**Kick-off: FPV freestyle quadcopter**

Freestyle pilots fly by a live picture in their goggles, and they hit things. They want a ready-built quadcopter that they can mend at the field. We plan 400 a year at a factory cost under €400, video system included.

We are a small machine shop with an electronics bench. We can't cut carbon-fibre laminate or make rubbery parts.

**Targets**
- Without propellers, battery and action camera: at most 450 g, and it fits a pack pocket of 260 x 230 x 80 mm.
- It carries a battery of up to 290 g and 80 x 40 x 40 mm on top, and an action camera of up to 160 g over the nose, on the pilot's own mount.
- Full thrust is at least five times the loaded weight.
- The structure bears 14 N from each propeller.
- The flight camera's tilt can be set by hand from level to 60°, with its lens shielded from a flat wall.
- A broken arm or bent propeller shaft is changed at the field with hand keys and no soldering.
- A 1 m fall onto turf breaks no more than one arm.
- It flies in dry weather, over dust and grass.

**It must fit**
- Five-inch propellers (127 mm), 5 mm bore, M5 nut.
- A four-cell 14.8 V battery with an XT60 plug.
- A flight camera 20 mm wide, with two M2 threads in each side, 6 mm apart.
- A video transmitter of 44 x 38 x 14.5 mm and 37 g, with two stalk antennas.
- An 868 MHz receiver with a dipole 140 mm wide.
- Pilots' own spares: motors with M3 threads on 16 or 19 mm circles, and circuit boards on 30.5 or 20 mm squares.

---

**What the brief loads onto the craft**

I budget 393 g for the craft. With 290 g of battery, 160 g of camera and about 20 g of propellers it flies at 863 g, or 8.5 N. Five times that is 42 N, so each rotor must give 10.6 N. The structure is sized for 14 N. Four times 14 N is 6.6 times the weight, so I load the deck with 20 N from the battery and the nose with 11 N from the camera, both at seven times their weight.

**Where the rotors and the battery go**

| Choice | Taken | Rejected, and why |
|---|---|---|
| Rotor layout | 189 mm apart in front, 180 behind, 132 front to rear | A square on the same 227 mm diagonal puts the discs 16.7 mm from the centre line (160.5/2 − 63.5). A 40 mm battery needs 20 |
| Frame | Four separate arms | One plate: a broken arm scraps the frame |
| Boards | Hung under the deck | Above it, they need a second deck and lift the battery |
| Motors | Our own metalwork round a bought wound stator | Complete motors: less work, but spare shafts depend on another maker |
| Small holders | Printed | A €5,000 mould adds €12.50 to each craft in the first year |

Neighbouring discs clear each other by 5 mm. The rear discs come within 26.5 mm of the centre line, which leaves 6.5 mm beside the battery. Countersunk board screws and recessed cradle screws keep 115 mm of deck flat.

**Arms that come out**

Each arm is 5 mm thick and 10 mm wide. Its root lies between the top plate and a 2.5 mm cross brace, with two M3 screws into press nuts. The outer screw has a hole and the inner an open slot, so the arm draws out once the outer screw is removed and the inner slackened.

The rear arm is the longer one. At its outer screw, 14 N × 68 mm = 952 N·mm on a section of 6.8 x 5 mm gives 34 MPa. The deck's ear is worse off: 14 N × 83.5 mm at the inner screw, on 9.3 x 3 mm, gives 84 MPa if the cross brace takes no share. Phenolic laminate, which we can rout, bears about 100 MPa in bending, too thin a margin in flight. The arms and top plate are therefore carbon laminate, which I take at 400 MPa. With a modulus of 56 GPa the arm rises about 0.2 mm over its free 62 mm.

A 5 mm front brace ties the front motor pads to the nose.

**A nose that shields the camera**

Two upright 3 mm plates stand 20 mm apart, the camera's width. One M2 screw a side is the pivot. The other runs in an arc of 6 mm radius, which gives 0 to 70°. The lens stays at least 1 mm behind the plates' front edge.

An 8 g camera with its mass 10 mm off the pivot needs 0.08 N·m to hold still at 100 g. I estimate 0.2 N·m of screw friction, still to be tested.

The plates cross the top plate and front brace in slots cut 0.03 mm tight to the measured sheet, so the nose has no play. The top plate comes ready-cut, so we measure our cage sheet before we order it.

**Rotors: torque, speed and the bearings' preload**

- **Need:** 10.6 N from a 127 mm disc takes 195 W ideally, or about 325 W at an assumed 60% efficiency.
- **Motor:** 2600 rpm/V is 3.7 mN·m/A, so 30 A gives 0.11 N·m and 40 A gives 0.15. At 0.11 N·m, 325 W means 28,200 rpm. That uses 10.8 V of the 14.8 V and leaves 4.0 V for losses. No gearing is needed.
- **Bearings:** two 684 bearings have their centres 10 mm apart. An O-ring above the end screw's head preloads them by an estimated 27 to 43 N, above the 14 N of thrust. A shim picked for each motor sets the squeeze.
- **Rotor strength:** at 38,500 rpm unloaded, each 0.27 g magnet pulls outward with about 54 N. The steel flux ring holds it from outside, at about 31 MPa against 235 (120 N on 1.2 x 12 mm, plus 23 MPa from its own spin).
- **Centring:** the air gap is only 0.2 mm. The can and flux ring are therefore pressed onto the bell top, whose seats are cut in one chucking with the shaft's bore.

**Pieces, materials and processes**

| Pieces | Material | Process and what it asks |
|---|---|---|
| Top plate, arms | Carbon-fibre laminate, 3 and 5 mm | Bought ready-cut to our drawings; the edges must be rounded where motor leads pass, which isn't in the model yet |
| Braces, cage and middle plates | Phenolic laminate, 2.5 to 5 mm | Routed flat; drilled reliefs in the corners of the crossing slots |
| Video cradle, antenna holder | PA12 | Printed; too stiff to grip by stretching, so cups and a foam pad hold the video unit |
| Motor base, bell top | Aluminium 7075-T6 | Turned, milled, anodised |
| Bell can, standoffs | Aluminium 6061-T6 | Turned; the can's dimples milled |
| Flux ring | Mild steel S235 | Turned, nickel-plated |
| Motor shaft | Stainless 420 | Turned, hardened, ground |
| Two controllers | FR4 | Etched and reflowed |
| Video pad | Silicone foam | Cut from sheet |

Stators, magnets, bearings, fasteners, camera, video unit, receiver, antennas and plugs are bought.

**Leads and antennas**

Motor leads curl round the arm's edge, run under it in heat-shrink, and rise inside the cross brace to the speed controller. Both battery leads are tied to the brace, so a pull on the plug doesn't reach the speed controller's pads. The camera's cable has 5 mm of slack for the tilt. The tail holder carries the dipole crosswise and the stalk antennas splayed. The carbon shades them toward the nose, so the range that way is to be tested.

**Building and mending it**

1. Build and balance the bells, then the motors.
2. Clamp the arms between top plate and cross brace; fit the motors.
3. Hang the speed controller and solder it with the frame on its back, before anything covers it.
4. Add the flight controller, cradle, video unit and tail.
5. Press the nose on from ahead, fit the middle plates, then the front brace.

To change an arm, unscrew the motor and leave its leads soldered. The old arm draws out through its heat-shrink and the new one slides in. A bent shaft comes away with its bell once the end screw is out; an 8 mm hole in the arm gives access. A spare bell on its own shaft replaces it. Its shim is picked to suit and sits behind an 8 mm washer, so the motor comes off the arm for this.

**Check against the brief**

The model that follows doesn't yet have deck ears that outlast the arms, and on paper it weighs more than 450 g. Both hold up its release.

| Target | Verdict |
|---|---|
| 450 g | Missed on paper: 393 g on the budget, but about 463 g by the drawn volumes with leads and board parts; to be weighed |
| 260 x 230 x 80 mm | Met: 229 x 200 x 66 |
| Battery and action camera | The battery fits: 115 mm of flat deck, 6.5 mm from the propellers. Deck and nose under 20 N and 11 N have to be worked out. A camera over 62 mm wide must sit above the propellers; balance with the heaviest one is to be tested |
| Thrust five times weight | Not shown: 30 A a motor leaves 4.0 V for losses at the budgeted weight and 2.6 V at the drawn one, until the plug's limit cuts in; the losses have to be worked out, then the thrust tested |
| 14 N a propeller | Not shown: 84 MPa at worst, in the deck's rear ears, against 400 along the fibres. The ears run at 45°, so the order must specify plies that way too; to be tested |
| Tilt to 60°, lens shielded | Met: 70°, lens at least 1 mm back |
| Field repair | Arm provided for; a spare shaft's shim must be picked to 0.05 mm, so a gauge has to go with it; to be tested |
| 1 m fall | Missed on paper: a deck ear can break before its arm, and the first to break leaves nearly all the energy to the others |
| Dust and grass | To be tested; bearings are shielded, motors are open |
| Propellers, plug, camera, video unit, receiver, antennas, spares' patterns | Met: 5 mm shaft, M5 nut; XT60; 20 mm camera bay, M2 screws 6 mm apart; video bay 38.4 x 44.6 x 14.9; dipole 140; motor slots 16 to 19, board holes 30.5 and 20 |
| €400 | Not costed; flat routed plates and no moulds serve it, bought carbon doesn't |

**Weak spots, still open**

- Phenolic laminate has about a seventh of carbon laminate's stiffness and at most a quarter of its strength. An arm of it, bent to 100 MPa, would store about 0.08 J, while a loaded craft falling 1 m brings about 9 J (0.933 × 9.81). The carbon arms and top plate add 8 g; their price is to be worked out. A carbon arm still stores only about 0.2 J (0.08 × 4² / 7). An arm that lands first will break, or its ear on the deck before it: the same load gives the ear up to 84 MPa and the arm 34. Beside a 5 mm arm, ears that outlast it need a top plate over 4.7 mm (3 × √(84/34)). The turf's share of the 9 J has to be worked out; if the rest breaks a second arm, bumpers must be added. Drop tests on turf must then confirm both.
- With a 40 g motor, a phenolic rear arm would ring at 80 Hz at most. The carbon one lifts that limit to about 210 Hz (80 × √7), and rings lower as the deck's ear gives, which the flight controller has yet to be set to filter. But the rotors turn at that rate in a hover (28,200 / 60 / √5 = 210 a second); arms and ears must be stiffened until their ringing clears the hover, and flight tests must show that they don't shake there.
- A 160 g camera 66 mm ahead of the thrust centre wants the battery 36 mm behind it. An 80 mm battery stops about 24 mm behind, at the tail screws' heads, so the craft may fly nose-heavy. Unless its own balance, still to be worked out, makes up for that, the tail screws must be sunk.
- Full throttle draws 120 to 160 A through a 60 A plug, for seconds only. There is no main fuse; pulling the plug isolates the craft. The flight controller reads the current from the speed controller and cuts it back to 60 A, which still lifts about 3.1 times the weight (5 × (60/120)^(2/3)), before the plug overheats; a heating test sets the time. Whether seconds of full thrust are enough is to be asked of the buyer.
- The weight budget is too low: the drawn volumes, with steel screws, come to about 440 g before leads and board parts. I estimate 13 g for the leads (1.4 m to the motors at 7 g/m, 0.13 m to the battery at 26 g/m) and 10 g for the board parts, which makes 463 g. The craft then flies at 933 g, which asks 11.4 N of each rotor and leaves 2.6 V for losses. About 13 g has to come off, plus what stiffer arms and stronger ears add, first from the 5 mm front brace and the steel screws; weighing must show the exact amount.

design.py (build123d, millimetres) builds the pieces and their assembly, and ends with product, the parts list, where each made piece names the folder of its shop programs. Its other words: bodies: what moves as one, the first standing still; joins: how the copies of a body hold; joints: a tree, each at 0 in the pose drawn; holds_by: the pair that keeps a setting, or hand, or load; stops: copies that meet at the end of a range; cables: drawn only; order: each copy with the way it comes from, and how far; show: about six seconds of the product at work; in_place: wound, tied or threaded where it sits; carries: the load of its use; yearly: how many are made in a year; spec: the ratings, loads, sizes and flows of such a product; drives: what moves each axis; tools: tool points with their payload; balances: it walks, flies, swims or balances; tolerances: datums, sizes and fits that matter, by piece. Part 1 of 2:

FILE: design.py
import math
from collections import namedtuple

from build123d import *

# Five-inch FPV freestyle quadcopter, without propellers and battery. The stack centre is the origin; the nose points to -y.

Arm = namedtuple("Arm", "x y angle outer inner wrap curl sleeve_offset sleeve_yaw pads")
Lobe = namedtuple("Lobe", "x y r")
SIDES = (-1, 1)
UP = (Align.CENTER, Align.CENTER, Align.MIN)
DOWN = (Align.CENTER, Align.CENTER, Align.MAX)

# Plates and levels
DECK_T, ARM_T, CROSS_T, BRACE_T, CAGE_T, MIDDLE_T = 3, 5, 2.5, 5, 3, 2.5
DECK_TOP = 28
ARM_TOP = DECK_TOP - DECK_T
ARM_Z = ARM_TOP - ARM_T
CROSS_Z = ARM_Z - CROSS_T
BRACE_Z = ARM_Z - BRACE_T
M3_HOLE, M2_HOLE, TAPPING_HOLE = 3.2, 2.2, 2.4
SLOT_PLAY, LAP_PRESS = 0.2, 0.03  # round the tail's tabs; the crossing slots of the nose are a press fit, cut to the measured sheet
RELIEF_D, RELIEF_IN = 1.6, 0.5  # drilled into square inside corners
CORNER_R, EDGE, LEAD_IN = 1.2, 0.2, 0.3

# Arms on the +x side: motor axis, heading, root screws and wrap measured inward from the motor; how the leads leave it
FRONT = Arm(94.5, -38, -19.7, 52, 66, (24, 42), -1, 2.5, 20, (-10.2, -6.3, -2.4))
REAR = Arm(90, 94, 45.5, 68, 83.5, (27.5, 58), 1, 2, -12, (2.4, 6.3, 10.2))
CORNERS = [(FRONT, -1), (FRONT, 1), (REAR, -1), (REAR, 1)]
ARM_W, ARM_TIP, ROOT_PAST = 10, 20.5, 4
MOTOR_CIRCLES = (16, 19)  # M3 motor patterns
SHAFT_HOLE = 8  # passes the motor's end screw
EAR_R = 6.25
REAR_BAR, REAR_BAR_HALF = 29.6, 23.2  # the cross brace's rear member: its front edge, and where its back edge meets the arms
PRESS_NUT_HOLE = 4.2

# Top plate
DECK_HALF, WAIST_HALF = 19, 19.5
DECK_NOSE, DECK_FRONT, DECK_NOTCH, FORK_ROOT, DECK_TAIL = -36.3, -33, -31, 89.7, 107
STACK, MINI_STACK, SINK_D = 30.5, 20, 6.3  # 30.5 and 20 mm stack patterns
VENTS, VENT_FIRST, VENT_PITCH, VENT_IN, VENT_OUT = 6, 18.5, 9.7, 1.1, 10.1
CRADLE_SCREWS = [(side * 14.7, y) for side in SIDES for y in (38.5, 84)]
RECESS_D, RECESS_DEPTH = 4.6, 1.7
TAIL_SCREW_Y = 94.4
TABS = ((87.7, 90.2), (98.7, 102.2))

# Cage, in y and z
BAY = 20  # between the cage plates
CAGE_X = (BAY + CAGE_T) / 2
DECK_LAP, BRACE_LAP = -30, -59  # where the crossing slots end
NOSE, BRACE_BACK, BRACE_NOTCH, CAGE_BACK = -67.5, -50.7, -57.3, -24.3
LOBE_R, KEEL_R = 3.8, 3.5
TOP_POSTS = ((-30.4, 40.7), (-46, 49.2))
KEEL_POSTS = ((-23, KEEL_R), (33, KEEL_R))
TAIL_POST, HOLDER_SCREW = (93.4, 12.7), (90.1, 4.8)
POSTS = (*TOP_POSTS, TAIL_POST, *KEEL_POSTS)
NUT_WINDOW_W, NUT_LEDGE, NUT_FLOOR = 7.4, 23, 17.3
STANDOFF_D, STANDOFF_THREAD, STANDOFF_DRILL = 5, 7, 2.5

# Camera
PIVOT = (-49.6, 28.7)
TILT, TILT_RANGE = 30, (0, 70)
CAMERA_PITCH = 6  # between its side screws
CAMERA_H, CAMERA_BACK, CAMERA_FACE, LENS_D, LENS_START, LENS_FRONT = 21, 10, 5, 14, 10, 15.5
SPARE_SLOT, SPARE_SLOT_L = (-55.9, 35.3), 8.6
CASE_SCREWS, CASE_RECESS_D, CASE_RECESS_DEPTH = (15, 16), 2.8, 0.8

# Motor
FLANGE_H, LUG_W, HUB_D, TUBE_D, BEARING_STOP_D = 4, 6, 12.6, 11, 8
BEARING_ID, BEARING_OD, BEARING_W, RACE_D, BALL_CIRCLE, BALL_D = 4, 9, 4, 5.6, 6.5, 1.6  # 684 ZZ
BEARING_SEAT_D, BEARING_SEAT_BAND = BEARING_OD - 0.01, (-0.009, 0.006)  # N7
JOURNAL_D = BEARING_ID - 0.01  # ground to +-0.002: it slides in any 684 bore, so that the preload can move the inner rings
LOWER_BEARING, UPPER_BEARING = 3, 13
TUBE_TOP = UPPER_BEARING + BEARING_W
COLLAR_D, COLLAR_Z = 7, TUBE_TOP + 0.3
STATOR_D, STATOR_Z, STATOR_H, SLOTS, TOOTH_W, YOKE_D, SHOE_R = 23, 9, 8, 12, 2, 13.6, 10.7
COIL_IN, COIL_W, COIL_SPREAD, COIL_END, COIL_TURNS = 7.2, 3.7, 0.25, 1.6, 4
POLES, MAGNET_W, MAGNET_T, MAGNET_H, AIR_GAP = 14, 4, 1, 9, 0.2
MAGNET_Z = STATOR_Z + (STATOR_H - MAGNET_H) / 2
GLUE_PLAY, PRESS = 0.04, 0.02
RING_ID = STATOR_D + 2 * (AIR_GAP + MAGNET_T)
CAN_D, CAN_ID, CAN_Z, CAN_TOP, RIM_D, RIM_ID = 29.4, 27.8, 7.2, 23.6, 31.2, 22.4
FLARE_Z, RIM_LAND, DISH_D, LIP_Z = 21, 0.6, 29.6, 22.3
DIMPLES, DIMPLE_PITCH, DIMPLE_D, DIMPLE_DEPTH, DIMPLE_R = 5, 10, 1, 0.8, 14.6  # in each of two opposite rows
RING_Z, SPIDER_Z, SPIDER_TOP, BOSS_Z, BOSS_D, SEAT_Z, SEAT_D = 7.5, 19.5, 21.6, 18.3, 7.5, 25.8, 8.5
SPOKES, SPOKE_W, WINDOW_IN, WINDOW_OUT = 6, 1.5, 4.7, 11.7
CAN_SEAT_D, CAN_SEAT_Z = 27.4, SPIDER_Z + 0.3
COMB_ID, POCKET_W, POCKET_DEPTH = 23.8, MAGNET_W + 0.06, 1.5  # the bell top's skirt, with a pocket for each magnet's end
COMB_Z = MAGNET_Z + MAGNET_H - POCKET_DEPTH
PUTTY_W, PUTTY_T, PUTTY_L = 0.8, 0.8, 2.5
SEAT_GROOVES, SEAT_GROOVE_DEPTH = 12, 0.3
SHAFT_D, SHAFT_PITCH, SHAFT_TOP, THREAD_Z, SHAFT_BORE, TIP_CHAMFER = 5, 0.8, 41, 30.5, 2.05, 0.5  # M5 propeller shaft
END_SCREW_D, END_SCREW_L, END_HEAD_D, END_PITCH, END_THREAD = 2.5, 5, 7, 0.45, 6
SHIM_T, WASHER_D, WASHER_T = 0.4, 8, 0.3  # the shim is picked for each motor, 0.15 to 0.8 in steps of 0.05, to set the O-ring's squeeze within 0.05
CORD, CORD_SQUEEZED = 1.5, 1.1  # O-ring 4 x 1.5, FKM 75 Shore: it preloads both bearings with 27 to 43 N, against a propeller's 14 N
SHAFT_FOOT = LOWER_BEARING - SHIM_T - WASHER_T - CORD_SQUEEZED
NUT_Z, NUT_H, NUT_HEX_H, NUT_FLANGE_D, INSERT_D, INSERT_H = 34.6, 6.7, 5, 11, 6.8, 1.4
BELL_ANGLES = (-10, 95, 15, 45)
LEAD_D, LEAD_PITCH, LEAD_Z = 1.7, 1.9, 1.6
CURL = ((29, 2, 7.8, 24.6), (27, 2.2, 9.8, 19), (22.3, 2.6, 7.3, 15.3), (20.3, 1.6, 2.3, 16.7))  # the silicone leads' tight loop round the arm: inward, spacing, aside, height
SLEEVE_FROM, SLEEVE_L, SLEEVE_WALL, WRAP_T, WRAP_DROP = 12.5, 14, 0.5, 0.3, 2.2

# Board stack, hung under the deck
BOARD_T, GROMMET_HOLE, GROMMET_D, GROMMET_LIP, NUT_M3_H, SPACER_H = 1.6, 4, 6, 1.8, 2.4, 1.5
GROMMET_H, STACK_SCREW_L = BOARD_T + 2 * GROMMET_LIP, 22
ESC_Z = ARM_TOP - NUT_M3_H - GROMMET_LIP - BOARD_T
FC_Z = ESC_Z - GROMMET_H - SPACER_H
STACK_HOLES = [(sx * STACK / 2, sy * STACK / 2) for sx in SIDES for sy in SIDES]
ESC_HALF, ESC_FRONT, ESC_WING, ESC_WING_HALF, ESC_TAB, ESC_TAB_HALF, FC_HALF = 19.3, -20.7, 21.5, 12.3, 28, 15, 19
MOTOR_PAD_X, BATTERY_PAD, BATTERY_PAD_SIZE = 19.7, (8.4, 24), (12, 6.7)
BATTERY_LEAD_D, LEAD_TIE_X, LEAD_TIE_Z, LEAD_TIE_PITCH = 3.5, 18, 18.3, 3.8  # where both battery leads are tied to the cross brace
ESC_SOCKET_Y, FC_SOCKET_Y, VIDEO_SOCKET_X, RADIO_SOCKET_X = 15, 15.6, -6.3, 7.3  # JST SH, under the boards
SH_PITCH, SH_MOUTH, SH_LEVEL, SH_GRIP, SH_DEPTH, SH_TONGUE, WIRE_D = 1, 2.6, 1.46, 1.2, 1.4, 1.3, 0.7
HARNESS = ("GND", "VM", "M1", "M2", "M3", "M4", "CURRENT", "GND")  # the eight wires between the boards
VIDEO_LEAD = ("+10V", "GND", "VIDEO_TX", "VIDEO_RX", "GND", "VIDEO_SBUS")  # six ways, so that the receiver's plug doesn't mate here
RADIO_LEAD = ("+5V", "GND", "RADIO_TX", "RADIO_RX")
VOLTS = 14.8

# Video unit, cradle and antennas
UNIT_W, UNIT_L, UNIT_H, UNIT_R, UNIT_Y, UNIT_Z = 37.8, 44, 14.4, 3, 59, 6.8
UNIT_FRONT, UNIT_BACK, UNIT_TOP = UNIT_Y - UNIT_L / 2, UNIT_Y + UNIT_L / 2, UNIT_Z + UNIT_H
MMCX_X, MMCX_Z, MMCX_D, MMCX_L = 14, 11, 2.4, 5  # MMCX sockets
CRADLE_T, CRADLE_BACK, STRAP_WAYS, STRAP_W, STRAP_DEPTH = 3.3, 87.3, (50.5, 72), 17, 1.8  # for battery straps 15 x 1.5
UNIT_PLAY, BUSH_D, BUSH_L, PILOT_D = 0.3, 3, 3, 1.7  # round the unit; M2 heat-set insert; for a 2.2 tapping screw
CUP_WALL, CUP_DEPTH, CUP_REACH = 1.5, 3.5, (5, 3.5)
FOAM_W, FOAM_L, FOAM_T, FOAM_SQUEEZED = 28, 36, 1.5, 1  # at 30 kPa it presses the unit onto its rails with 30 N
HOLDER_FRONT, HOLDER_Z, HOLDER_TOP = 87.6, 2.3, 16.6
ANTENNA_ROOT, ANTENNA_YAW, SOCKET_L, SOCKET_W = (8.3, 112.2, 18), 29, 9, 6.4
TIE_AT, TIE_W, TIE_T = 6.7, 2.5, 0.8
STALK_D, STALK_L, POD_D, POD_L = 2.6, 19, 11.5, 13.5
DIPOLE, DIPOLE_SPAN, DIPOLE_HUB_D, STEM_D, STEM_H = (108.3, 7.5), 140, 5, 2.8, 7
FERRULE_AT, FERRULE_D, FERRULE_L, PINCH = 2.5, 3.8, 2.5, 0.5
SLIT_W, BARB, JAW_L, HOLDER_PLAY = 1, 0.3, 14, 0.3
TRAP_IN, TRAP_Z, TRAP_TOP, TRAP_AF, TRAP_WALL = 6.5, 18.2, 22.2, 5.6, 0.8  # the holder's traps for the tail nuts
RECEIVER, RECEIVER_Y = (11, 18, 4), 68
UNIT_PLUG_Z, COAX_X, COAX_Z, COAX_D, COAX_PLUG_W, COAX_PLUG_L = 14.5, -6, 10.2, 2.4, 5.5, 2  # where the serial lead and the camera's cable enter

# Battery plug, XT60H, with the capacitor under the same sleeve
PLUG_AT, PLUG_YAW, PLUG_RISE = (54.5, 5, 30.5), -33, 15
PLUG_W, PLUG_H, PLUG_L, PLUG_NECK, PIN_PITCH, PLUG_WRAP = 15.6, 8.2, 24, 4, 7.2, 0.5
PLUG_MOUTH, PLUG_CAVITY, PIN_D = PLUG_NECK + PLUG_L, 8, 3.5
CAP_D, CAP_H, CAP_PITCH, CAP_WIRE_D, CAP_Z, CAP_WIRE_ROOM = 10, 16, 5, 0.6, 10.8, 1
CAP_Y = -(PLUG_H + CAP_D) / 2


def on_arm(arm, inward, across=0, side=1):
    """A place in plan, so far in from an arm's motor and so far to the left of its centre line."""
    cos, sin = math.cos(math.radians(arm.angle)), math.sin(math.radians(arm.angle))
    return side * (arm.x - inward * cos - across * sin), arm.y - inward * sin + across * cos


def arm_edge(arm, across, x):
    """Where a line beside an arm's centre line crosses x."""
    x0, y0 = on_arm(arm, 0, across)
    return x, y0 + (x - x0) * math.tan(math.radians(arm.angle))


ROOT_SCREWS = [on_arm(arm, inward, 0, side) for arm, side in CORNERS for inward in (arm.outer, arm.inner)]
REAR_BAR_END = arm_edge(REAR, EAR_R - 0.25, REAR_BAR_HALF)
TIED_LEADS = [(REAR_BAR - k * LEAD_TIE_PITCH, LEAD_TIE_Z) for k in (1.5, 0.5)]  # red and black, in y and z
DIMPLE_PLACES = [Rot(0, 0, row + (k - (DIMPLES - 1) / 2) * DIMPLE_PITCH) * Pos(DIMPLE_R, 0) for row in (0, 180) for k in range(DIMPLES)]


def both_sides(half):
    return half + [Lobe(-p.x, p.y, p.r) if isinstance(p, Lobe) else (-p[0], *p[1:]) for p in reversed(half)]


def outline(points):
    """A sketch through corners (x, y, radius), counter-clockwise. At a Lobe the edge wraps round that circle."""
    wraps = [(Vector(p[:2]), p.r if isinstance(p, Lobe) else 0) for p in points]
    runs = []
    for (a, ra), (b, rb) in zip(wraps, wraps[1:] + wraps[:1]):
        out = (b - a).normalized().rotate(Axis.Z, -math.degrees(math.acos((ra - rb) / (b - a).length)))
        runs.append((a + out * ra, b + out * rb))
    with BuildSketch() as sketch:
        with BuildLine():
            for (start, end), (onward, _) in zip(runs, runs[1:] + runs[:1]):
                Line(start, end)
                if (onward - end).length > 1e-6:
                    TangentArc(end, onward, tangent=end - start)
        make_face()
        for p in points:
            if not isinstance(p, Lobe) and p[2]:
                fillet(sketch.vertices().sort_by_distance((*p[:2], 0))[0], p[2])
    return sketch.sketch


def section(points):
    """Half a turned piece, from (radius, height) corners, ready to revolve about Z."""
    with BuildSketch(Plane.XZ) as sketch:
        Polygon(*points, align=None)
    return sketch.sketch


def lap_slot(middle, end, way, thickness, flanks):
    """A slot that grips a crossing plate, open toward way along y, with a relief in each corner and a lead-in. flanks: their lengths, on the -x and the +x side."""
    half = (thickness - LAP_PRESS) / 2
    left, right = ([(middle + side * (half + out), end + way * along) for out, along in ((0, 0), (0, flank - LEAD_IN), (2 * LEAD_IN, flank + LEAD_IN), (2 * LEAD_IN, max(flanks) + 1))]
                   for side, flank in zip(SIDES, flanks))
    with BuildSketch() as sketch:
        Polygon(*(right + left[::-1])[::way], align=None)
        with Locations([(middle + side * (half - RELIEF_IN), end + way * RELIEF_IN) for side in SIDES]):
            Circle(RELIEF_D / 2)
    return sketch.sketch


def motor_slots(angles):
    """Radial slots that take both motor patterns."""
    small, large = MOTOR_CIRCLES
    with BuildSketch() as sketch:
        with Locations([Rot(0, 0, angle) * Pos((small + large) / 4, 0) for angle in angles]):
            SlotCenterToCenter((large - small) / 2, M3_HOLE)
    return sketch.sketch


# ---------------------------------------------------------------- frame
def make_top_plate():
    half = [(5, DECK_NOTCH, 2), (7, DECK_FRONT, 2), (CAGE_X, DECK_FRONT, 0), (CAGE_X, DECK_NOSE, 0), (20.2, DECK_NOSE, CORNER_R),
            (*arm_edge(FRONT, -EAR_R, 27), 12), Lobe(*on_arm(FRONT, FRONT.outer), EAR_R), (*arm_edge(FRONT, EAR_R, 30.5), 6),
            (WAIST_HALF, -12.6, 2.5), (*arm_edge(REAR, -EAR_R, WAIST_HALF), 12), Lobe(*on_arm(REAR, REAR.outer), EAR_R),
            (*arm_edge(REAR, EAR_R, DECK_HALF), 5.2), (DECK_HALF, 80, 8), (20, 84.5, 6), (12.9, DECK_TAIL, 1), (8.3, DECK_TAIL, 1), (3.2, FORK_ROOT, 4)]
    vent = outline([(VENT_IN, 0, CORNER_R), (VENT_OUT, 6.1, CORNER_R), (VENT_OUT, 13.3, CORNER_R), (VENT_IN, 5.7, CORNER_R)])
    with BuildPart() as plate:
        with BuildSketch():
            add(outline(both_sides(half)))
            with Locations([(0, VENT_FIRST + k * VENT_PITCH) for k in range(VENTS)]):
                add([vent, vent.mirror(Plane.YZ)], mode=Mode.SUBTRACT)
            for side in SIDES:
                add(lap_slot(side * CAGE_X, DECK_LAP, -1, CAGE_T, (DECK_LAP - DECK_FRONT, DECK_LAP - DECK_NOSE)[::side]), mode=Mode.SUBTRACT)
                for front, back in TABS:
                    with Locations((side * CAGE_X, (front + back) / 2)):
                        SlotCenterToCenter(back - front, CAGE_T + SLOT_PLAY, rotation=90, mode=Mode.SUBTRACT)
        extrude(amount=DECK_T)
        with Locations((0, 0, DECK_T)):
            with Locations(*ROOT_SCREWS, *[(side * CAGE_X, TAIL_SCREW_Y) for side in SIDES]):
                Hole(M3_HOLE / 2)
            for pattern in (STACK, MINI_STACK):
                with GridLocations(pattern, pattern, 2, 2):
                    CounterSinkHole(M3_HOLE / 2, SINK_D / 2, counter_sink_angle=90)
            with Locations(CRADLE_SCREWS):
                CounterBoreHole(M2_HOLE / 2, RECESS_D / 2, RECESS_DEPTH)
    return plate.part


def arm_plate(arm):
    """An arm along y, its motor on the origin. The inner screw sits in an open slot, so one screw frees it."""
    root = -arm.inner - ROOT_PAST
    half = [(ARM_W / 2, root, 2), (ARM_W / 2, -15.5, 14), (12.3, -6.6, 4), (7.3, 0, 3.5), (11.6, 6, 3.8), (2, ARM_TIP, 2)]
    with BuildPart() as plate:
        with BuildSketch():
            add(outline(both_sides(half)))
            add(outline([(6.2, 8.8, 2), (0, 19, 1.5), (-6.2, 8.8, 2)]), mode=Mode.SUBTRACT)
            add(motor_slots(range(45, 360, 90)), mode=Mode.SUBTRACT)
            with Locations((0, root)):
                SlotCenterToCenter(2 * ROOT_PAST, M3_HOLE, rotation=90, mode=Mode.SUBTRACT)
        extrude(amount=ARM_T)
        with Locations((0, 0, ARM_T)):
            Hole(SHAFT_HOLE / 2)
        with Locations((0, -arm.outer, ARM_T)):
            Hole(M3_HOLE / 2)
    return plate.part


def make_front_arm():
    return arm_plate(FRONT)


def make_rear_arm():
    return arm_plate(REAR)


def make_cross_brace():
    """A ring round the boards that ties the four arm roots together."""
    outside = [(22, -26.5, 5), (31.5, -20.8, 6), Lobe(*on_arm(FRONT, FRONT.outer), EAR_R), (28.2, 12, 47),
               Lobe(*on_arm(REAR, REAR.outer), EAR_R - 0.25), (*REAR_BAR_END, 4)]
    inside = [(21, -21.5, 4), (31.5, -3.5, 20), (32.5, 17.5, 22), (22.5, REAR_BAR, 5)]
    with BuildPart() as plate:
        with BuildSketch():
            add(outline(both_sides(outside)))
            add(outline(both_sides(inside)), mode=Mode.SUBTRACT)
        extrude(amount=CROSS_T)
        with Locations([(*at, CROSS_T) for at in ROOT_SCREWS]):
            Hole(PRESS_NUT_HOLE / 2)
    return plate.part


def make_front_brace():
    """Ties the front motor pads to the nose. Its ends lie under the two forward screws of each motor."""
    lug = sum(MOTOR_CIRCLES) / 4 * math.cos(math.radians(45))
    half = [(14.5, NOSE, 10), (87, -45.3, 5), Lobe(*on_arm(FRONT, -lug, -lug), 4), (*on_arm(FRONT, 0, -3.9), 3), Lobe(*on_arm(FRONT, lug, -lug), 4.2),
            (19.3, -55.8, 5), (17, BRACE_BACK, 1), (CAGE_X, BRACE_BACK, 0), (CAGE_X, BRACE_NOTCH, 0)]
    with BuildPart() as plate:
        with BuildSketch():
            add(outline(both_sides(half)))
            slots = Pos(FRONT.x, FRONT.y) * Rot(0, 0, FRONT.angle) * motor_slots((225, 315))
            add([slots, slots.mirror(Plane.YZ)], mode=Mode.SUBTRACT)
            for side in SIDES:
                add(lap_slot(side * CAGE_X, BRACE_LAP, 1, CAGE_T, (BRACE_NOTCH - BRACE_LAP, BRACE_BACK - BRACE_LAP)[::side]), mode=Mode.SUBTRACT)
        extrude(amount=BRACE_T)
    return plate.part


def make_front_cage_plate():
    """Drawn flat: x is the craft's y, and y its height."""
    low, high = TOP_POSTS
    edge = [Lobe(*KEEL_POSTS[0], KEEL_R), (-30.5, 7.3, 5), (-35.8, 20.6, 2.5), (CAGE_BACK, 21.5, 1.5), (CAGE_BACK, 31.7, 2.5), (-26.8, 33.7, 3), Lobe(*low, LOBE_R),
            (-41.5, 35.8, 4.5), Lobe(*high, LOBE_R), (-50.3, 48.3, CORNER_R), (-66.6, 47.4, 15), (NOSE, 12, 3), (-50, 5.8, 30)]
    with BuildPart() as plate:
        with BuildSketch():
            add(outline(edge))
            add(Rot(0, 0, 90) * lap_slot(ARM_TOP + DECK_T / 2, -DECK_LAP, -1, DECK_T, [CAGE_BACK - DECK_LAP] * 2), mode=Mode.SUBTRACT)
            add(Rot(0, 0, 90) * lap_slot(BRACE_Z + BRACE_T / 2, -BRACE_LAP, 1, BRACE_T, [BRACE_LAP - NOSE - EDGE] * 2), mode=Mode.SUBTRACT)
            SlotArc(CenterArc(PIVOT, CAMERA_PITCH, 90 - TILT_RANGE[1], TILT_RANGE[1] - TILT_RANGE[0], mode=Mode.PRIVATE), M2_HOLE, mode=Mode.SUBTRACT)
            with Locations(SPARE_SLOT):
                SlotOverall(SPARE_SLOT_L, M2_HOLE, rotation=-TILT, mode=Mode.SUBTRACT)
        extrude(amount=CAGE_T)
        with Locations([(*at, CAGE_T) for at in (*TOP_POSTS, KEEL_POSTS[0])]):
            Hole(M3_HOLE / 2)
        with Locations((*PIVOT, CAGE_T)):
            Hole(M2_HOLE / 2)
    return plate.part


def make_rear_cage_plate():
    """Drawn flat like the front one. The video unit lies on its rail; tabs and a trapped nut hold it under the tail."""
    (bay_end, first_back), (second_front, second_back) = TABS
    edge = [Lobe(*KEEL_POSTS[1], KEEL_R), (93.5, 1.8, 5), (98, 9, 10), (101.8, 20.5, 10), (DECK_TAIL, 23.5, 0.5), (DECK_TAIL, ARM_TOP, 0), (bay_end, ARM_TOP, 0),
            (bay_end, UNIT_Z, 4), (UNIT_FRONT, UNIT_Z, 20)]
    with BuildPart() as plate:
        with BuildSketch():
            add(outline(edge))
            for front, back in TABS:
                with Locations((front, ARM_TOP)):
                    Rectangle(back - front, DECK_T - 0.2, align=Align.MIN)
            with Locations([(y, ARM_TOP + RELIEF_IN) for y in (first_back + RELIEF_IN, second_front - RELIEF_IN, second_back + RELIEF_IN)]):
                Circle(RELIEF_D / 2, mode=Mode.SUBTRACT)
            with Locations((TAIL_SCREW_Y, (NUT_LEDGE + NUT_FLOOR) / 2)):
                RectangleRounded(NUT_WINDOW_W, NUT_LEDGE - NUT_FLOOR, CORNER_R, mode=Mode.SUBTRACT)
            with Locations((TAIL_SCREW_Y, ARM_TOP)):
                Rectangle(M3_HOLE, 2 * DECK_T, mode=Mode.SUBTRACT)
        extrude(amount=CAGE_T)
        with Locations([(*at, CAGE_T) for at in (TAIL_POST, KEEL_POSTS[1])]):
            Hole(M3_HOLE / 2)
        with Locations((*HOLDER_SCREW, CAGE_T)):
            Hole(TAPPING_HOLE / 2)
    return plate.part


def make_middle_plate():
    """The skid under the boards that links the front and rear cage. Its upper edge dips under the stack screws"""
    front, back = KEEL_POSTS
    with BuildPart() as plate:
        with BuildSketch():
            add(outline([Lobe(*front, KEEL_R), Lobe(*back, KEEL_R), (back[0] - 6, 5, 4), (front[0] + 6, 5, 4)]))
        extrude(amount=MIDDLE_T)
        with Locations([(*at, MIDDLE_T) for at in KEEL_POSTS]):
            Hole(M3_HOLE / 2)
    return plate.part


def make_standoff():
    """Tapped M3 from both ends. The lathe knurls its outside, which is drawn plain"""
    with BuildPart() as standoff:
        Cylinder(STANDOFF_D / 2, BAY, align=UP)
        chamfer(standoff.edges().filter_by(GeomType.CIRCLE), EDGE)
        Hole(STANDOFF_DRILL / 2)
        with Locations((0, 0, 0), (0, 0, BAY)):
            Cylinder(1.5, 2 * STANDOFF_THREAD, mode=Mode.SUBTRACT)
    return standoff.part


def make_video_cradle():
    """Cups the video unit's four corners, backs the foam pad that presses on it, and leaves two ways for the battery straps."""
    grown = lambda more: RectangleRounded(UNIT_W + 2 * more, UNIT_L + 2 * more, UNIT_R + more)
    wall, ceiling, floor = UNIT_PLAY + CUP_WALL, ARM_TOP - CRADLE_T, ARM_TOP - STRAP_DEPTH
    front, (front_reach, back_reach), post = UNIT_FRONT - wall, CUP_REACH, 7.6
    with BuildPart() as cradle:
        with BuildSketch(Plane.XY.offset(ARM_TOP)):
            add(outline(both_sides([(DECK_HALF, front, UNIT_R + wall), (DECK_HALF, CRADLE_BACK, 2)])))
        extrude(amount=-CRADLE_T)
        with BuildSketch(Plane.XY.offset(floor)):
            with Locations((0, UNIT_Y)):
                grown(wall)
            with Locations((0, UNIT_FRONT + front_reach)):
                Rectangle(2 * UNIT_W, UNIT_L - front_reach - back_reach, align=(Align.CENTER, Align.MIN), mode=Mode.SUBTRACT)
            with Locations((0, UNIT_BACK)):
                Rectangle(2 * CRADLE_SCREWS[-1][0] - post, post, mode=Mode.SUBTRACT)  # the way of the antenna cables
            with Locations([(x, CRADLE_BACK - post / 2) for x, y in CRADLE_SCREWS if y > UNIT_Y]):
                RectangleRounded(post, post, 2)
        extrude(amount=ceiling - CUP_DEPTH - floor)
        with BuildSketch(Plane.XY.offset(ceiling)), Locations((0, UNIT_Y)):
            grown(UNIT_PLAY)
        extrude(amount=-CUP_DEPTH, mode=Mode.SUBTRACT)
        with BuildSketch(Plane.XY.offset(ceiling)), Locations((0, UNIT_Y)):
            RectangleRounded(FOAM_W + 2 * UNIT_PLAY, FOAM_L + 2 * UNIT_PLAY, UNIT_R + UNIT_PLAY)  # the pad's recess
        extrude(amount=UNIT_TOP + FOAM_SQUEEZED - ceiling, mode=Mode.SUBTRACT)
        with Locations([(0, y, ARM_TOP) for y in STRAP_WAYS]):
            Box(2 * DECK_HALF, STRAP_W, STRAP_DEPTH, align=DOWN, mode=Mode.SUBTRACT)
        with Locations([(*at, ARM_TOP) for at in CRADLE_SCREWS]):
            Hole(BUSH_D / 2, BUSH_L + 1)
    return cradle.part


def make_video_pad():
    """Self-adhesive silicone foam, at its free thickness"""
    with BuildPart() as pad:
        with BuildSketch():
            RectangleRounded(FOAM_W, FOAM_L, UNIT_R)
        extrude(amount=FOAM_T)
    return pad.part


def antenna_plane(side):
    """At the inner end of an antenna's socket, z along the antenna."""
    x, y, z = ANTENNA_ROOT
    return Plane((side * x, y, z), x_dir=(0, 0, 1), z_dir=(side * math.cos(math.radians(ANTENNA_YAW)), math.sin(math.radians(ANTENNA_YAW)), 0))


def make_antenna_holder():
    """Sits between the rear cage plates on their standoff, and keeps the tail nuts from turning. Each video antenna drops into a channel with a pocket
    for its ferrule, where a cable tie pulls it down; the dipole snaps into the heel."""
    profile = outline([(HOLDER_FRONT, HOLDER_Z, 1), (112.5, HOLDER_Z, 1.5), (112.5, 10.5, 2.5), (104.5, HOLDER_TOP, 2), (HOLDER_FRONT, HOLDER_TOP, 1)])
    with BuildPart() as holder:
        extrude(Plane.YZ * profile, amount=BAY / 2, both=True)
        with BuildSketch(Plane.XY.offset(ANTENNA_ROOT[2] + SOCKET_W / 2)):
            for side in SIDES:
                SlotCenterPoint((side * 8.9, 106.5), (side * 6.6, 101.5), 4.4)
        extrude(amount=-SOCKET_W - 4)
        for side in SIDES:
            socket = antenna_plane(side)
            with BuildSketch(socket):
                RectangleRounded(SOCKET_W, SOCKET_W, 1.5)
            extrude(amount=SOCKET_L)
            with BuildSketch(socket.offset(TIE_AT)):
                Rectangle(SOCKET_W, SOCKET_W, align=(Align.MIN, Align.CENTER))
                with Locations((STALK_D / 2 - PINCH, 0)):
                    RectangleRounded(SOCKET_W, SOCKET_W, 1.5, align=(Align.MAX, Align.CENTER), mode=Mode.SUBTRACT)
            extrude(amount=(TIE_W + HOLDER_PLAY) / 2, both=True, mode=Mode.SUBTRACT)
            for middle, d, length in ((SOCKET_L / 2, STALK_D + HOLDER_PLAY, SOCKET_L), (FERRULE_AT, FERRULE_D + HOLDER_PLAY, FERRULE_L + HOLDER_PLAY)):
                with BuildSketch(socket.offset(middle)), Locations(((SOCKET_W + HOLDER_PLAY) / 2, 0)):
                    SlotCenterToCenter(SOCKET_W, d)
                extrude(amount=length / 2, both=True, mode=Mode.SUBTRACT)
            for reach, bottom in ((BAY / 2, HOLDER_TOP), (BAY / 2 + CAGE_T, TRAP_Z)):
                with Locations((side * (TRAP_IN + reach) / 2, TAIL_SCREW_Y, bottom)):
                    Box(reach - TRAP_IN, TRAP_AF + 2 * TRAP_WALL, TRAP_TOP - bottom, align=UP)
        with BuildSketch(Plane.XY.offset(NUT_FLOOR)), Locations([(side * CAGE_X, TAIL_SCREW_Y) for side in SIDES]):
            RegularPolygon(TRAP_AF / 2, 6, major_radius=False)
        extrude(amount=TRAP_TOP - NUT_FLOOR, mode=Mode.SUBTRACT)
        with BuildSketch(Plane.YZ):
            for at, d in ((TAIL_POST, STANDOFF_D + HOLDER_PLAY), (HOLDER_SCREW, PILOT_D), (DIPOLE, DIPOLE_HUB_D)):
                with Locations(at):
                    Circle(d / 2)
            throat, mouth = DIPOLE_HUB_D / 2 - BARB, DIPOLE_HUB_D / 2 + BARB
            with Locations(DIPOLE):
                Polygon((0, -throat), (2, -throat), (4.5, -mouth), (4.5, mouth), (2, throat), (0, throat), align=None)
            with Locations((DIPOLE[0] - JAW_L / 2, DIPOLE[1] - throat + SLIT_W / 2)):
                SlotCenterToCenter(JAW_L, SLIT_W)
        extrude(amount=BAY / 2, both=True, mode=Mode.SUBTRACT)
        with BuildSketch(Plane.XY.offset(DIPOLE[1])):
            SlotCenterPoint((0, DIPOLE[0] + 3), (0, DIPOLE[0]), STEM_D + HOLDER_PLAY)  # for the dipole's stem
        extrude(amount=HOLDER_TOP - DIPOLE[1], mode=Mode.SUBTRACT)
    return holder.part


# ---------------------------------------------------------------- motor
def make_motor_base():
    with BuildPart() as base:
        with BuildSketch() as cross:
            with PolarLocations(0, 2, 45, 180):
                SlotCenterToCenter(MOTOR_CIRCLES[0], LUG_W)
            Circle(HUB_D / 2 + EDGE)
            fillet([v for v in cross.vertices() if abs(Vector(v).length - HUB_D / 2 - EDGE) < 0.01 and abs(v.Y) > 0.01], 2)
        extrude(amount=FLANGE_H)
        revolve(section([(0, FLANGE_H), (HUB_D / 2, FLANGE_H), (HUB_D / 2, STATOR_Z), (TUBE_D / 2, STATOR_Z), (TUBE_D / 2, TUBE_TOP - EDGE), (TUBE_D / 2 - EDGE, TUBE_TOP), (0, TUBE_TOP)]))
        seat, stop, lower_stop = BEARING_SEAT_D / 2, BEARING_STOP_D / 2, LOWER_BEARING + BEARING_W
        revolve(section([(0, 0), (seat + LEAD_IN, 0), (seat, LEAD_IN), (seat, lower_stop), (stop, lower_stop), (stop, UPPER_BEARING), (seat, UPPER_BEARING),
                         (seat, TUBE_TOP - LEAD_IN), (seat + LEAD_IN, TUBE_TOP), (0, TUBE_TOP)]), mode=Mode.SUBTRACT)
        with Locations((0, 0, FLANGE_H)), PolarLocations(MOTOR_CIRCLES[0] / 2, 4, 45):
            Hole(1.5, FLANGE_H)  # M3 on the 16 mm motor pattern
    return base.part


def make_bell_top():
    """The spoked top of the rotor, with the toothed propeller seat. Its rim centres the can and its skirt the flux ring, both by a press fit;
    the skirt's pockets set the magnets' pitch and height."""
    rim, skirt, seat, bore = (CAN_SEAT_D + PRESS) / 2, (RING_ID + PRESS) / 2, SEAT_D / 2, SHAFT_D / 2
    with BuildPart() as top:
        revolve(section([(bore + LEAD_IN, BOSS_Z), (BOSS_D / 2, BOSS_Z), (BOSS_D / 2, SPIDER_Z), (COMB_ID / 2, SPIDER_Z), (COMB_ID / 2, COMB_Z), (skirt - EDGE, COMB_Z), (skirt, COMB_Z + EDGE),
                         (skirt, SPIDER_Z), (rim, SPIDER_Z), (rim, SPIDER_TOP - LEAD_IN), (rim - LEAD_IN, SPIDER_TOP),
                         (seat, SPIDER_TOP), (seat, SEAT_Z), (bore, SEAT_Z), (bore, BOSS_Z + LEAD_IN)]))
        with Locations((0, 0, COMB_Z)), PolarLocations(COMB_ID / 2, POLES):
            Box(2 * MAGNET_T, POCKET_W, POCKET_DEPTH, align=UP, mode=Mode.SUBTRACT)
        spoke = Edge.make_three_point_arc((WINDOW_IN - 1, 0), (8, 0), (WINDOW_OUT + 1, 1.3))
        with BuildSketch(Plane.XY.offset(SPIDER_Z)) as windows:
            Circle(WINDOW_OUT)
            Circle(WINDOW_IN, mode=Mode.SUBTRACT)
            with PolarLocations(0, SPOKES):
                SlotArc(spoke, SPOKE_W, mode=Mode.SUBTRACT)
            fillet(windows.vertices(), CORNER_R)
        extrude(amount=SPIDER_TOP - SPIDER_Z, mode=Mode.SUBTRACT)
        for k in range(SEAT_GROOVES // 2):
            with BuildSketch(Plane.XZ.rotated((0, 0, k * 360 / SEAT_GROOVES))), Locations((0, SEAT_Z)):
                RegularPolygon(SEAT_GROOVE_DEPTH, 4)
            extrude(amount=SEAT_D, both=True, mode=Mode.SUBTRACT)
    return top.part


def make_bell_can():
    """The bright shell of the rotor, with its flared, dished and dimpled rim."""
    with BuildPart() as can:
        revolve(section([(CAN_ID / 2 + EDGE, CAN_Z), (CAN_D / 2 - EDGE, CAN_Z), (CAN_D / 2, CAN_Z + EDGE), (CAN_D / 2, FLARE_Z), (RIM_D / 2, CAN_TOP - RIM_LAND - EDGE),
                         (RIM_D / 2, CAN_TOP - EDGE), (RIM_D / 2 - EDGE, CAN_TOP), (DISH_D / 2, CAN_TOP), (RIM_ID / 2, LIP_Z), (RIM_ID / 2, SPIDER_TOP),
                         (CAN_SEAT_D / 2, SPIDER_TOP), (CAN_SEAT_D / 2, CAN_SEAT_Z + LEAD_IN), (CAN_ID / 2, CAN_SEAT_Z), (CAN_ID / 2, CAN_Z + EDGE)]))
        with Locations((0, 0, CAN_TOP)), Locations(DIMPLE_PLACES):
            Hole(DIMPLE_D / 2, DIMPLE_DEPTH)
    return can.part


def make_flux_ring():
    with BuildPart() as ring:
        with BuildSketch(Plane.XY.offset(RING_Z)):
            Circle((CAN_ID - GLUE_PLAY) / 2)
            Circle(RING_ID / 2, mode=Mode.SUBTRACT)
        extrude(amount=SPIDER_Z - RING_Z)
        chamfer(ring.edges().filter_by(GeomType.CIRCLE), EDGE)
    return ring.part


def make_motor_shaft():
    """Hollow. Journal for both bearings, a shoulder for the upper inner ring, a collar that bears the propeller nut's pull, press seat for the bell top, M5 end; tapped M2.5 from below."""
    journal, race, collar, seat, shank = JOURNAL_D / 2, RACE_D / 2, COLLAR_D / 2, (SHAFT_D + PRESS) / 2, SHAFT_D / 2
    with BuildPart() as shaft:
        revolve(section([(0, SHAFT_FOOT), (journal - EDGE, SHAFT_FOOT), (journal, SHAFT_FOOT + EDGE), (journal, TUBE_TOP), (race, TUBE_TOP), (race, COLLAR_Z), (collar, COLLAR_Z), (collar, BOSS_Z),
                         (seat, BOSS_Z), (seat, SEAT_Z - TIP_CHAMFER), (shank, SEAT_Z), (shank, SHAFT_TOP - TIP_CHAMFER), (shank - TIP_CHAMFER, SHAFT_TOP), (0, SHAFT_TOP)]))
        Cylinder(SHAFT_BORE / 2, SHAFT_TOP, align=UP, mode=Mode.SUBTRACT)
        Cylinder(END_SCREW_D / 2, SHAFT_FOOT + END_THREAD, align=UP, mode=Mode.SUBTRACT)
    return shaft.part


def make_stator_core():
    """A stack of 0.2 mm sheets, drawn as one solid"""
    with BuildPart() as core:
        with BuildSketch(Plane.XY.offset(STATOR_Z)):
            Circle(YOKE_D / 2)
            with PolarLocations(0, SLOTS):
                Rectangle(SHOE_R, TOOTH_W, align=(Align.MIN, Align.CENTER))
            with PolarLocations(SHOE_R, SLOTS):
                Rectangle(1.2, 4.8, align=(Align.MIN, Align.CENTER))
            Circle(STATOR_D / 2, mode=Mode.INTERSECT)
            Circle((TUBE_D + GLUE_PLAY) / 2, mode=Mode.SUBTRACT)
        extrude(amount=STATOR_H)
    return core.part


def make_stator_winding():
    """Twelve coils, and the ring of wire under them that joins them into three phases. The strands are drawn as four bands a coil"""
    turn = (SHOE_R - COIL_IN) / COIL_TURNS
    with BuildPart() as coil:
        for k in range(COIL_TURNS):
            with BuildSketch(Plane.YZ.offset(COIL_IN + k * turn)), Locations((0, STATOR_Z + STATOR_H / 2)):
                RectangleRounded(COIL_W + k * COIL_SPREAD, STATOR_H + 2 * COIL_END, 1.6)
            extrude(amount=turn - 0.15)
        with BuildSketch(Plane.YZ.offset(COIL_IN)), Locations((0, STATOR_Z + STATOR_H / 2)):
            RectangleRounded(COIL_W - 0.6, STATOR_H + 2 * COIL_END - 0.6, 1.3)
        extrude(amount=SHOE_R - COIL_IN - 0.15)
        with Locations((0, 0, STATOR_Z)):
            Box(STATOR_D, TOOTH_W, STATOR_H, align=UP, mode=Mode.SUBTRACT)
    with BuildPart() as winding:
        with BuildSketch(Plane.XY.offset(STATOR_Z - 1)):
            Circle(COIL_IN + 0.4)
            Circle(HUB_D / 2 + 0.3, mode=Mode.SUBTRACT)
        extrude(amount=0.8)
        with PolarLocations(0, SLOTS):
            add(coil.part)
    return winding.part


def lining(width, thickness, height):
    """A piece with parallel sides that lies against the flux ring's bore, on +x."""
    with BuildPart() as piece:
        with BuildSketch():
            Circle(RING_ID / 2)
            Circle(RING_ID / 2 - thickness, mode=Mode.SUBTRACT)
            Rectangle(RING_ID, width, align=(Align.MIN, Align.CENTER), mode=Mode.INTERSECT)
        extrude(amount=height)
    return piece.part


def make_magnet():
    return lining(MAGNET_W, MAGNET_T, MAGNET_H)


def make_balancing_putty():
    """A dab between two magnets. Its size and place differ from rotor to rotor"""
    return lining(PUTTY_W, PUTTY_T, PUTTY_L)


def ring(bore, outside, height):
    with BuildPart() as part:
        Cylinder(outside / 2, height, align=UP)
        Hole(bore / 2)
    return part.part


def make_bearing_outer():
    """With its shields, and the row of balls drawn as a ring"""
    with BuildPart() as outer:
        add(ring(RACE_D + 0.3, BEARING_OD, BEARING_W))
        with Locations((0, 0, BEARING_W / 2)):
            Torus(BALL_CIRCLE / 2, BALL_D / 2)
    return outer.part


def make_bearing_inner():
    with BuildPart() as inner:
        add(ring(BEARING_ID, RACE_D, BEARING_W))
        with Locations((0, 0, BEARING_W / 2)):
            Torus(BALL_CIRCLE / 2, BALL_D / 2 + 0.02, mode=Mode.SUBTRACT)
    return inner.part


def make_shim():
    return ring(BEARING_ID + 0.1, RACE_D, SHIM_T)


def make_thrust_washer():
    """Backs the O-ring, which is wider than the bearing's inner ring."""
    return ring(BEARING_ID, WASHER_D, WASHER_T)


def make_o_ring():
    with BuildPart() as o_ring:
        Torus((BEARING_ID + CORD) / 2, CORD / 2)
    return o_ring.part


def make_propeller_nut():
    with BuildPart() as nut:
        with BuildSketch():
            RegularPolygon(4, 6, major_radius=False)
        extrude(amount=NUT_HEX_H)
        revolve(section([(0, 0), (5, 0), (5, NUT_HEX_H - 0.6), (4, NUT_HEX_H), (0, NUT_HEX_H)]), mode=Mode.INTERSECT)
        revolve(section([(0, 0), (NUT_FLANGE_D / 2, 0), (NUT_FLANGE_D / 2, 0.7), (3.9, 1.6), (3.9, NUT_H - 0.6), (3.5, NUT_H), (0, NUT_H)]))
        with Locations((0, 0, NUT_H)):
            CounterBoreHole(SHAFT_D / 2, INSERT_D / 2 - 0.3, NUT_H - NUT_HEX_H)
        with Locations((0, 0, NUT_HEX_H)):
            Cylinder(INSERT_D / 2, INSERT_H, align=UP, mode=Mode.SUBTRACT)
    return nut.part


def make_nut_insert():
    """The nylon ring that locks the nut, as the shaft's thread has opened it."""
    return ring(SHAFT_D, INSERT_D, INSERT_H)


def make_lead_sleeve():
    """Flat heat-shrink round a motor's three leads, along -y."""
    with BuildPart() as sleeve:
        with BuildSketch(Plane.XZ), Locations((0, LEAD_Z)):
            RectangleRounded(3 * LEAD_PITCH + 4 * SLEEVE_WALL, 2 * LEAD_Z, 1.2)
            RectangleRounded(3 * LEAD_PITCH + 2 * SLEEVE_WALL, 2 * (LEAD_Z - SLEEVE_WALL), 0.7, mode=Mode.SUBTRACT)
        extrude(amount=SLEEVE_L)
    return sleeve.part


def arm_wrap(arm):
    """Heat-shrink that holds the leads under the arm; drawn on the arm's top face."""
    half, under = ARM_W / 2, 1.5 * LEAD_PITCH + 0.5
    inside = outline(both_sides([(under, -ARM_T - WRAP_DROP, 1), (half, -ARM_T, 0), (half, 0, 0)]))
    outside = outline(both_sides([(under + 0.15, -ARM_T - WRAP_DROP - WRAP_T, 1.3), (half + WRAP_T, -ARM_T - 0.1, 0.5), (half + WRAP_T, WRAP_T, 0.5)]))
    with BuildPart() as wrap:
        with BuildSketch(Plane.XZ.offset(arm.wrap[0])):
            add(outside)
            add(inside, mode=Mode.SUBTRACT)
        extrude(amount=arm.wrap[1] - arm.wrap[0])
    return wrap.part


def make_front_arm_wrap():
    return arm_wrap(FRONT)


def make_rear_arm_wrap():
    return arm_wrap(REAR)

# ---------------------------------------------------------------- boards and electrical units
def make_speed_controller():
    half = [(ESC_HALF, ESC_FRONT, 3), (ESC_HALF, -ESC_WING_HALF, 1), (ESC_WING, -ESC_WING_HALF, 0.5), (ESC_WING, ESC_WING_HALF, 0.5), (ESC_HALF, ESC_WING_HALF, 1),
            (ESC_HALF, ESC_HALF, 3), (ESC_TAB_HALF, ESC_HALF, 1), (ESC_TAB_HALF, ESC_TAB, 1.5)]
    with BuildPart() as board:
        extrude(outline(both_sides(half)), amount=BOARD_T)
        with Locations(STACK_HOLES):
            Hole(GROMMET_HOLE / 2)
    return board.part


def make_flight_controller():
    with BuildPart() as board:
        with BuildSketch():
            RectangleRounded(2 * FC_HALF, 2 * FC_HALF, 3)
        extrude(amount=BOARD_T)
        with Locations(STACK_HOLES):
            Hole(GROMMET_HOLE / 2)
    return board.part


def make_grommet():
    """Drawn on the board's underside."""
    lip, waist = GROMMET_D / 2, GROMMET_HOLE / 2
    with BuildPart() as grommet:
        revolve(section([(1.5, -GROMMET_LIP), (lip, -GROMMET_LIP), (lip, 0), (waist, 0), (waist, BOARD_T), (lip, BOARD_T), (lip, BOARD_T + GROMMET_LIP), (1.5, BOARD_T + GROMMET_LIP)]))
    return grommet.part


def make_stack_spacer():
    return ring(M3_HOLE, GROMMET_D, SPACER_H)


def make_camera_body():
    """Its pivot is the x axis, and it looks along -y."""
    front = Plane.XZ.offset(CAMERA_FACE).shift_origin((0, -CAMERA_FACE, CAMERA_PITCH / 2))
    with BuildPart() as body:
        with BuildSketch(front):
            RectangleRounded(BAY, CAMERA_H, 2.5)
        extrude(amount=-CAMERA_FACE - CAMERA_BACK)
        chamfer(body.faces().sort_by(Axis.Y)[-1].edges(), 0.8)
        with BuildSketch(front):
            Circle(LENS_D / 2 - 0.3)
        extrude(amount=LENS_START - CAMERA_FACE)
        fillet(body.faces().filter_by(Plane.XZ).sort_by(Axis.Y)[1].inner_wires()[0].edges(), 1.8)
        with Locations(front), GridLocations(*CASE_SCREWS, 2, 2):
            Hole(CASE_RECESS_D / 2, CASE_RECESS_DEPTH)
        with Locations(Plane.XZ.offset(-CAMERA_BACK) * Pos(0, CAMERA_PITCH / 2)):
            Hole(COAX_D / 2, 3)  # its own lead leaves here
        with Locations((0, CAMERA_BACK / 2, (CAMERA_PITCH + CAMERA_H) / 2)), GridLocations(1.4, 0, 9, 1):
            Box(0.6, 7, 0.6, mode=Mode.SUBTRACT)  # cooling ribs
        with Locations([Plane.YZ.offset(side * BAY / 2) * Pos(0, z) for side in SIDES for z in (0, CAMERA_PITCH)]):
            Cylinder(1, 8, mode=Mode.SUBTRACT)
    return body.part


def make_case_screw():
    """Only the head, in its recess of the camera's face"""
    r, top = CASE_RECESS_D / 2 - 0.15, CASE_RECESS_DEPTH - 0.1
    return cross_screw([(0, 0), (r, 0), (r, top - EDGE), (r - EDGE, top), (0, top)], top, 1.4)


def make_case_plug():
    """Shuts a spare recess of the camera's face."""
    with BuildPart() as plug:
        Cylinder(CASE_RECESS_D / 2, CASE_RECESS_DEPTH - 0.1, align=UP)
        chamfer(plug.edges().sort_by(Axis.Z)[-1], EDGE)
    return plug.part


def make_camera_lens():
    """Along z."""
    r = LENS_D / 2
    with BuildPart() as lens:
        revolve(section([(0, LENS_START), (r, LENS_START), (r, LENS_FRONT - 0.7), (r - 0.7, LENS_FRONT), (4.2, LENS_FRONT), (3.2, LENS_FRONT - 1.5), (0, LENS_FRONT - 1.5)]))
    return lens.part


def make_camera_glass():
    with BuildPart() as glass:
        with BuildSketch(Plane.XZ):
            with BuildLine():
                Polyline((0, LENS_FRONT - 0.5), (0, LENS_FRONT - 1.5), (3, LENS_FRONT - 1.5))
                TangentArc((0, LENS_FRONT - 0.5), (3, LENS_FRONT - 1.5), tangent=(1, 0))
            make_face()
        revolve()
    return glass.part


def make_video_unit():
    with BuildPart() as unit:
        with BuildSketch():
            RectangleRounded(UNIT_W, UNIT_L, UNIT_R)
        extrude(amount=UNIT_H)
        fillet(unit.edges().filter_by(Plane.XY), 1)
        for z in (1.4, UNIT_H - 2.4):  # the seams of its covers
            with BuildSketch(Plane.XY.offset(z)):
                RectangleRounded(UNIT_W + 1, UNIT_L + 1, UNIT_R)
                RectangleRounded(UNIT_W - 2 * EDGE, UNIT_L - 2 * EDGE, UNIT_R - EDGE, mode=Mode.SUBTRACT)
            extrude(amount=EDGE, mode=Mode.SUBTRACT)
        with BuildSketch(Plane.YZ.offset(-UNIT_W / 2)):
            with Locations((9.8, 5.4)):
                Rectangle(11.2, 1.2)  # card slot
            with Locations((17.3, 8.5), (9.8, 8.5)):
                Circle(0.55)  # lamp and link button
            with Locations((-13, 5.4)):
                SlotOverall(8.6, 2.8)  # USB-C
        extrude(amount=4, mode=Mode.SUBTRACT)
        with Locations([(side * UNIT_W / 2, -3, z) for side in SIDES for z in (5, 7, 9)]):
            Box(0.6, 10, 0.5, mode=Mode.SUBTRACT)  # cooling ribs
        with Locations([Plane.XZ.offset(-UNIT_L / 2) * Pos(side * MMCX_X, MMCX_Z - UNIT_Z) for side in SIDES]):
            Cylinder(MMCX_D / 2, 6, mode=Mode.SUBTRACT)
        with Locations((VIDEO_SOCKET_X, -UNIT_L / 2, UNIT_PLUG_Z - UNIT_Z)):
            Box(len(VIDEO_LEAD) * SH_PITCH + 0.3, 2 * SH_DEPTH, SH_TONGUE, mode=Mode.SUBTRACT)  # JST SH socket
        with Locations((COAX_X, -UNIT_L / 2, COAX_Z - UNIT_Z)):
            Box(COAX_PLUG_W, 2 * SH_DEPTH, SH_TONGUE, mode=Mode.SUBTRACT)  # micro-coaxial socket
    return unit.part


def make_wire_plug(ways):
    """JST SH housing, pushed in along +y; its wires leave along -y. It is 5 long and goes 3.8 into its socket; only the start of that, and no contacts, are drawn"""
    with BuildPart() as plug:
        Box(ways * SH_PITCH + 0.3, SH_DEPTH, SH_TONGUE, align=(Align.CENTER, Align.MIN, Align.CENTER))
        Box((ways + 2) * SH_PITCH, SH_GRIP, 2 * SH_LEVEL, align=(Align.CENTER, Align.MAX, Align.CENTER))
        with Locations(Plane.XZ.offset(SH_GRIP)), GridLocations(SH_PITCH, 0, ways, 1):
            Hole(WIRE_D / 2, SH_GRIP)
    return plug.part


def make_camera_plug():
    """Ends the camera's bundle of micro-coaxial wires; pushed in along +y."""
    with BuildPart() as plug:
        Box(COAX_PLUG_W, SH_DEPTH, SH_TONGUE, align=(Align.CENTER, Align.MIN, Align.CENTER))
        Box(COAX_PLUG_W + 1.5, COAX_PLUG_L, COAX_D + 1, align=(Align.CENTER, Align.MAX, Align.CENTER))
        with Locations(Plane.XZ.offset(COAX_PLUG_L)):
            Hole(COAX_D / 2, COAX_PLUG_L - 0.5)
    return plug.part


def make_antenna_plug():
    """Right-angle MMCX, pushed in along -y."""
    with BuildPart() as plug:
        Box(3.8, MMCX_L - 1, 3.8, align=(Align.CENTER, Align.MIN, Align.CENTER))
        chamfer(plug.edges(), 0.4)
        with BuildSketch(Plane.XZ):
            Circle(MMCX_D / 2)
        extrude(amount=2.8)
    return plug.part


def make_video_antenna():
    with BuildPart() as antenna:
        with Locations((0, 0, STALK_L + 1.5)):
            Cylinder(POD_D / 2, POD_L - 1.5, align=UP)
        fillet(antenna.edges().filter_by(GeomType.CIRCLE), 2.2)
        revolve(section([(0, 0), (STALK_D / 2, 0), (STALK_D / 2, STALK_L - 0.5), (2.4, STALK_L), (3.2, STALK_L + 1.5), (0, STALK_L + 1.5)]))
        with Locations((0, 0, FERRULE_AT)):
            Cylinder(FERRULE_D / 2, FERRULE_L)
    return antenna.part


def make_cable_tie():
    """Drawn tight: under a socket and over the stalk in it."""
    height = (SOCKET_W + STALK_D) / 2
    with BuildPart() as tie:
        with BuildSketch():
            RectangleRounded(height + 2 * TIE_T, SOCKET_W + 2 * TIE_T, 1.5 + TIE_T)
            with Locations((0, SOCKET_W / 2 + 2)):
                Rectangle(4, 3.6)
            RectangleRounded(height, SOCKET_W, 1.5, mode=Mode.SUBTRACT)
        extrude(amount=TIE_W / 2, both=True)
    return tie.part


def make_lead_tie():
    """Binds both battery leads to the cross brace's rear member, so that a pull on the plug doesn't reach the pads. Drawn flat: x is the craft's y"""
    def loop(more):
        red, black = (Lobe(*at, LEAD_TIE_PITCH / 2 + more) for at in TIED_LEADS)
        return outline([red, black, Lobe(REAR_BAR_END[1], CROSS_Z, more), Lobe(REAR_BAR_END[1], ARM_Z, more), black])
    inside, outside = loop(0), loop(TIE_T)
    with BuildPart() as tie:
        with BuildSketch():
            add(outside)
            with Locations((REAR_BAR + 2, CROSS_Z - 2.6)):
                Rectangle(4, 3.6)
            add(inside, mode=Mode.SUBTRACT)
        extrude(amount=TIE_W / 2, both=True)
    return tie.part


def make_dipole():
    with BuildPart() as dipole:
        with Locations([(0, 0, side * (DIPOLE_SPAN / 2 - 5.5)) for side in SIDES]):
            Cylinder(1.5, 11)
        fillet(dipole.edges().filter_by(GeomType.CIRCLE), 1)
        Cylinder(0.8, DIPOLE_SPAN - 4)
        Cylinder(DIPOLE_HUB_D / 2, BAY)
        with BuildSketch(Plane.YZ):
            Circle(STEM_D / 2)
        extrude(amount=-STEM_H)
    return dipole.part


def make_receiver():
    with BuildPart() as receiver:
        Box(*RECEIVER, align=DOWN)
        fillet(receiver.edges().filter_by(Axis.Y), 1)
    return receiver.part


def plug_section(more):
    """The keyed outline of an XT60, grown by more."""
    w, h = PLUG_W / 2 + more, PLUG_H / 2 + more
    return outline([(-w, -h, 1.2 + more), (w - 2.6, -h, 0.6), (w, -h + 2.6, 0.6), (w, h - 2.6, 0.6), (w - 2.6, h, 0.6), (-w, h, 1.2 + more)])


def make_battery_plug():
    """Along z, its mouth at the top."""
    with BuildPart() as plug:
        extrude(Plane.XY.offset(PLUG_MOUTH) * plug_section(0), amount=CAP_WIRE_ROOM - PLUG_L)
        extrude(Plane.XY.offset(PLUG_MOUTH) * plug_section(-0.8), amount=-PLUG_CAVITY, mode=Mode.SUBTRACT)
        with GridLocations(PIN_PITCH, 0, 2, 1):
            Hole(PIN_D / 2)
    return plug.part


def make_plug_pin():
    """Its solder cup at z = 0; its tip is hollow and slit crosswise."""
    tip = PLUG_MOUTH - 1
    with BuildPart() as pin:
        Cylinder(PIN_D / 2, tip, align=UP)
        chamfer(pin.edges().sort_by(Axis.Z)[-1], LEAD_IN)
        with Locations((0, 0, tip)):
            Hole(1, PLUG_CAVITY - 2)
            with PolarLocations(0, 2, 0, 180):
                Box(2 * PIN_D, 0.3, PLUG_CAVITY - 3, align=DOWN, mode=Mode.SUBTRACT)
    return pin.part


def make_capacitor():
    """Lies against the plug's underside. Its wires bend round the plug's back, and end in loops that slip over the solder cups."""
    behind, pin, wrap = PLUG_NECK + CAP_WIRE_ROOM / 2, PIN_PITCH / 2, (PIN_D + CAP_WIRE_D) / 2
    with BuildPart() as capacitor:
        with Locations((0, CAP_Y, CAP_Z)):
            Cylinder(CAP_D / 2, CAP_H, align=UP)
        fillet(capacitor.edges().filter_by(GeomType.CIRCLE), 0.6)
        for side in SIDES:
            start = (side * CAP_PITCH / 2, CAP_Y, CAP_Z)
            with BuildLine() as wire:
                FilletPolyline(start, (*start[:2], CAP_Z - 1.5), (side * (pin - wrap), -PLUG_H / 2 - CAP_WIRE_D, behind), (side * (pin - wrap), 0, behind), radius=1)
                ThreePointArc((side * (pin - wrap), 0, behind), (side * (pin + wrap), 0, behind), (side * pin, -wrap, behind))
            with BuildSketch(Plane(start)):
                Circle(CAP_WIRE_D / 2)
            sweep(path=wire.line)
    return capacitor.part
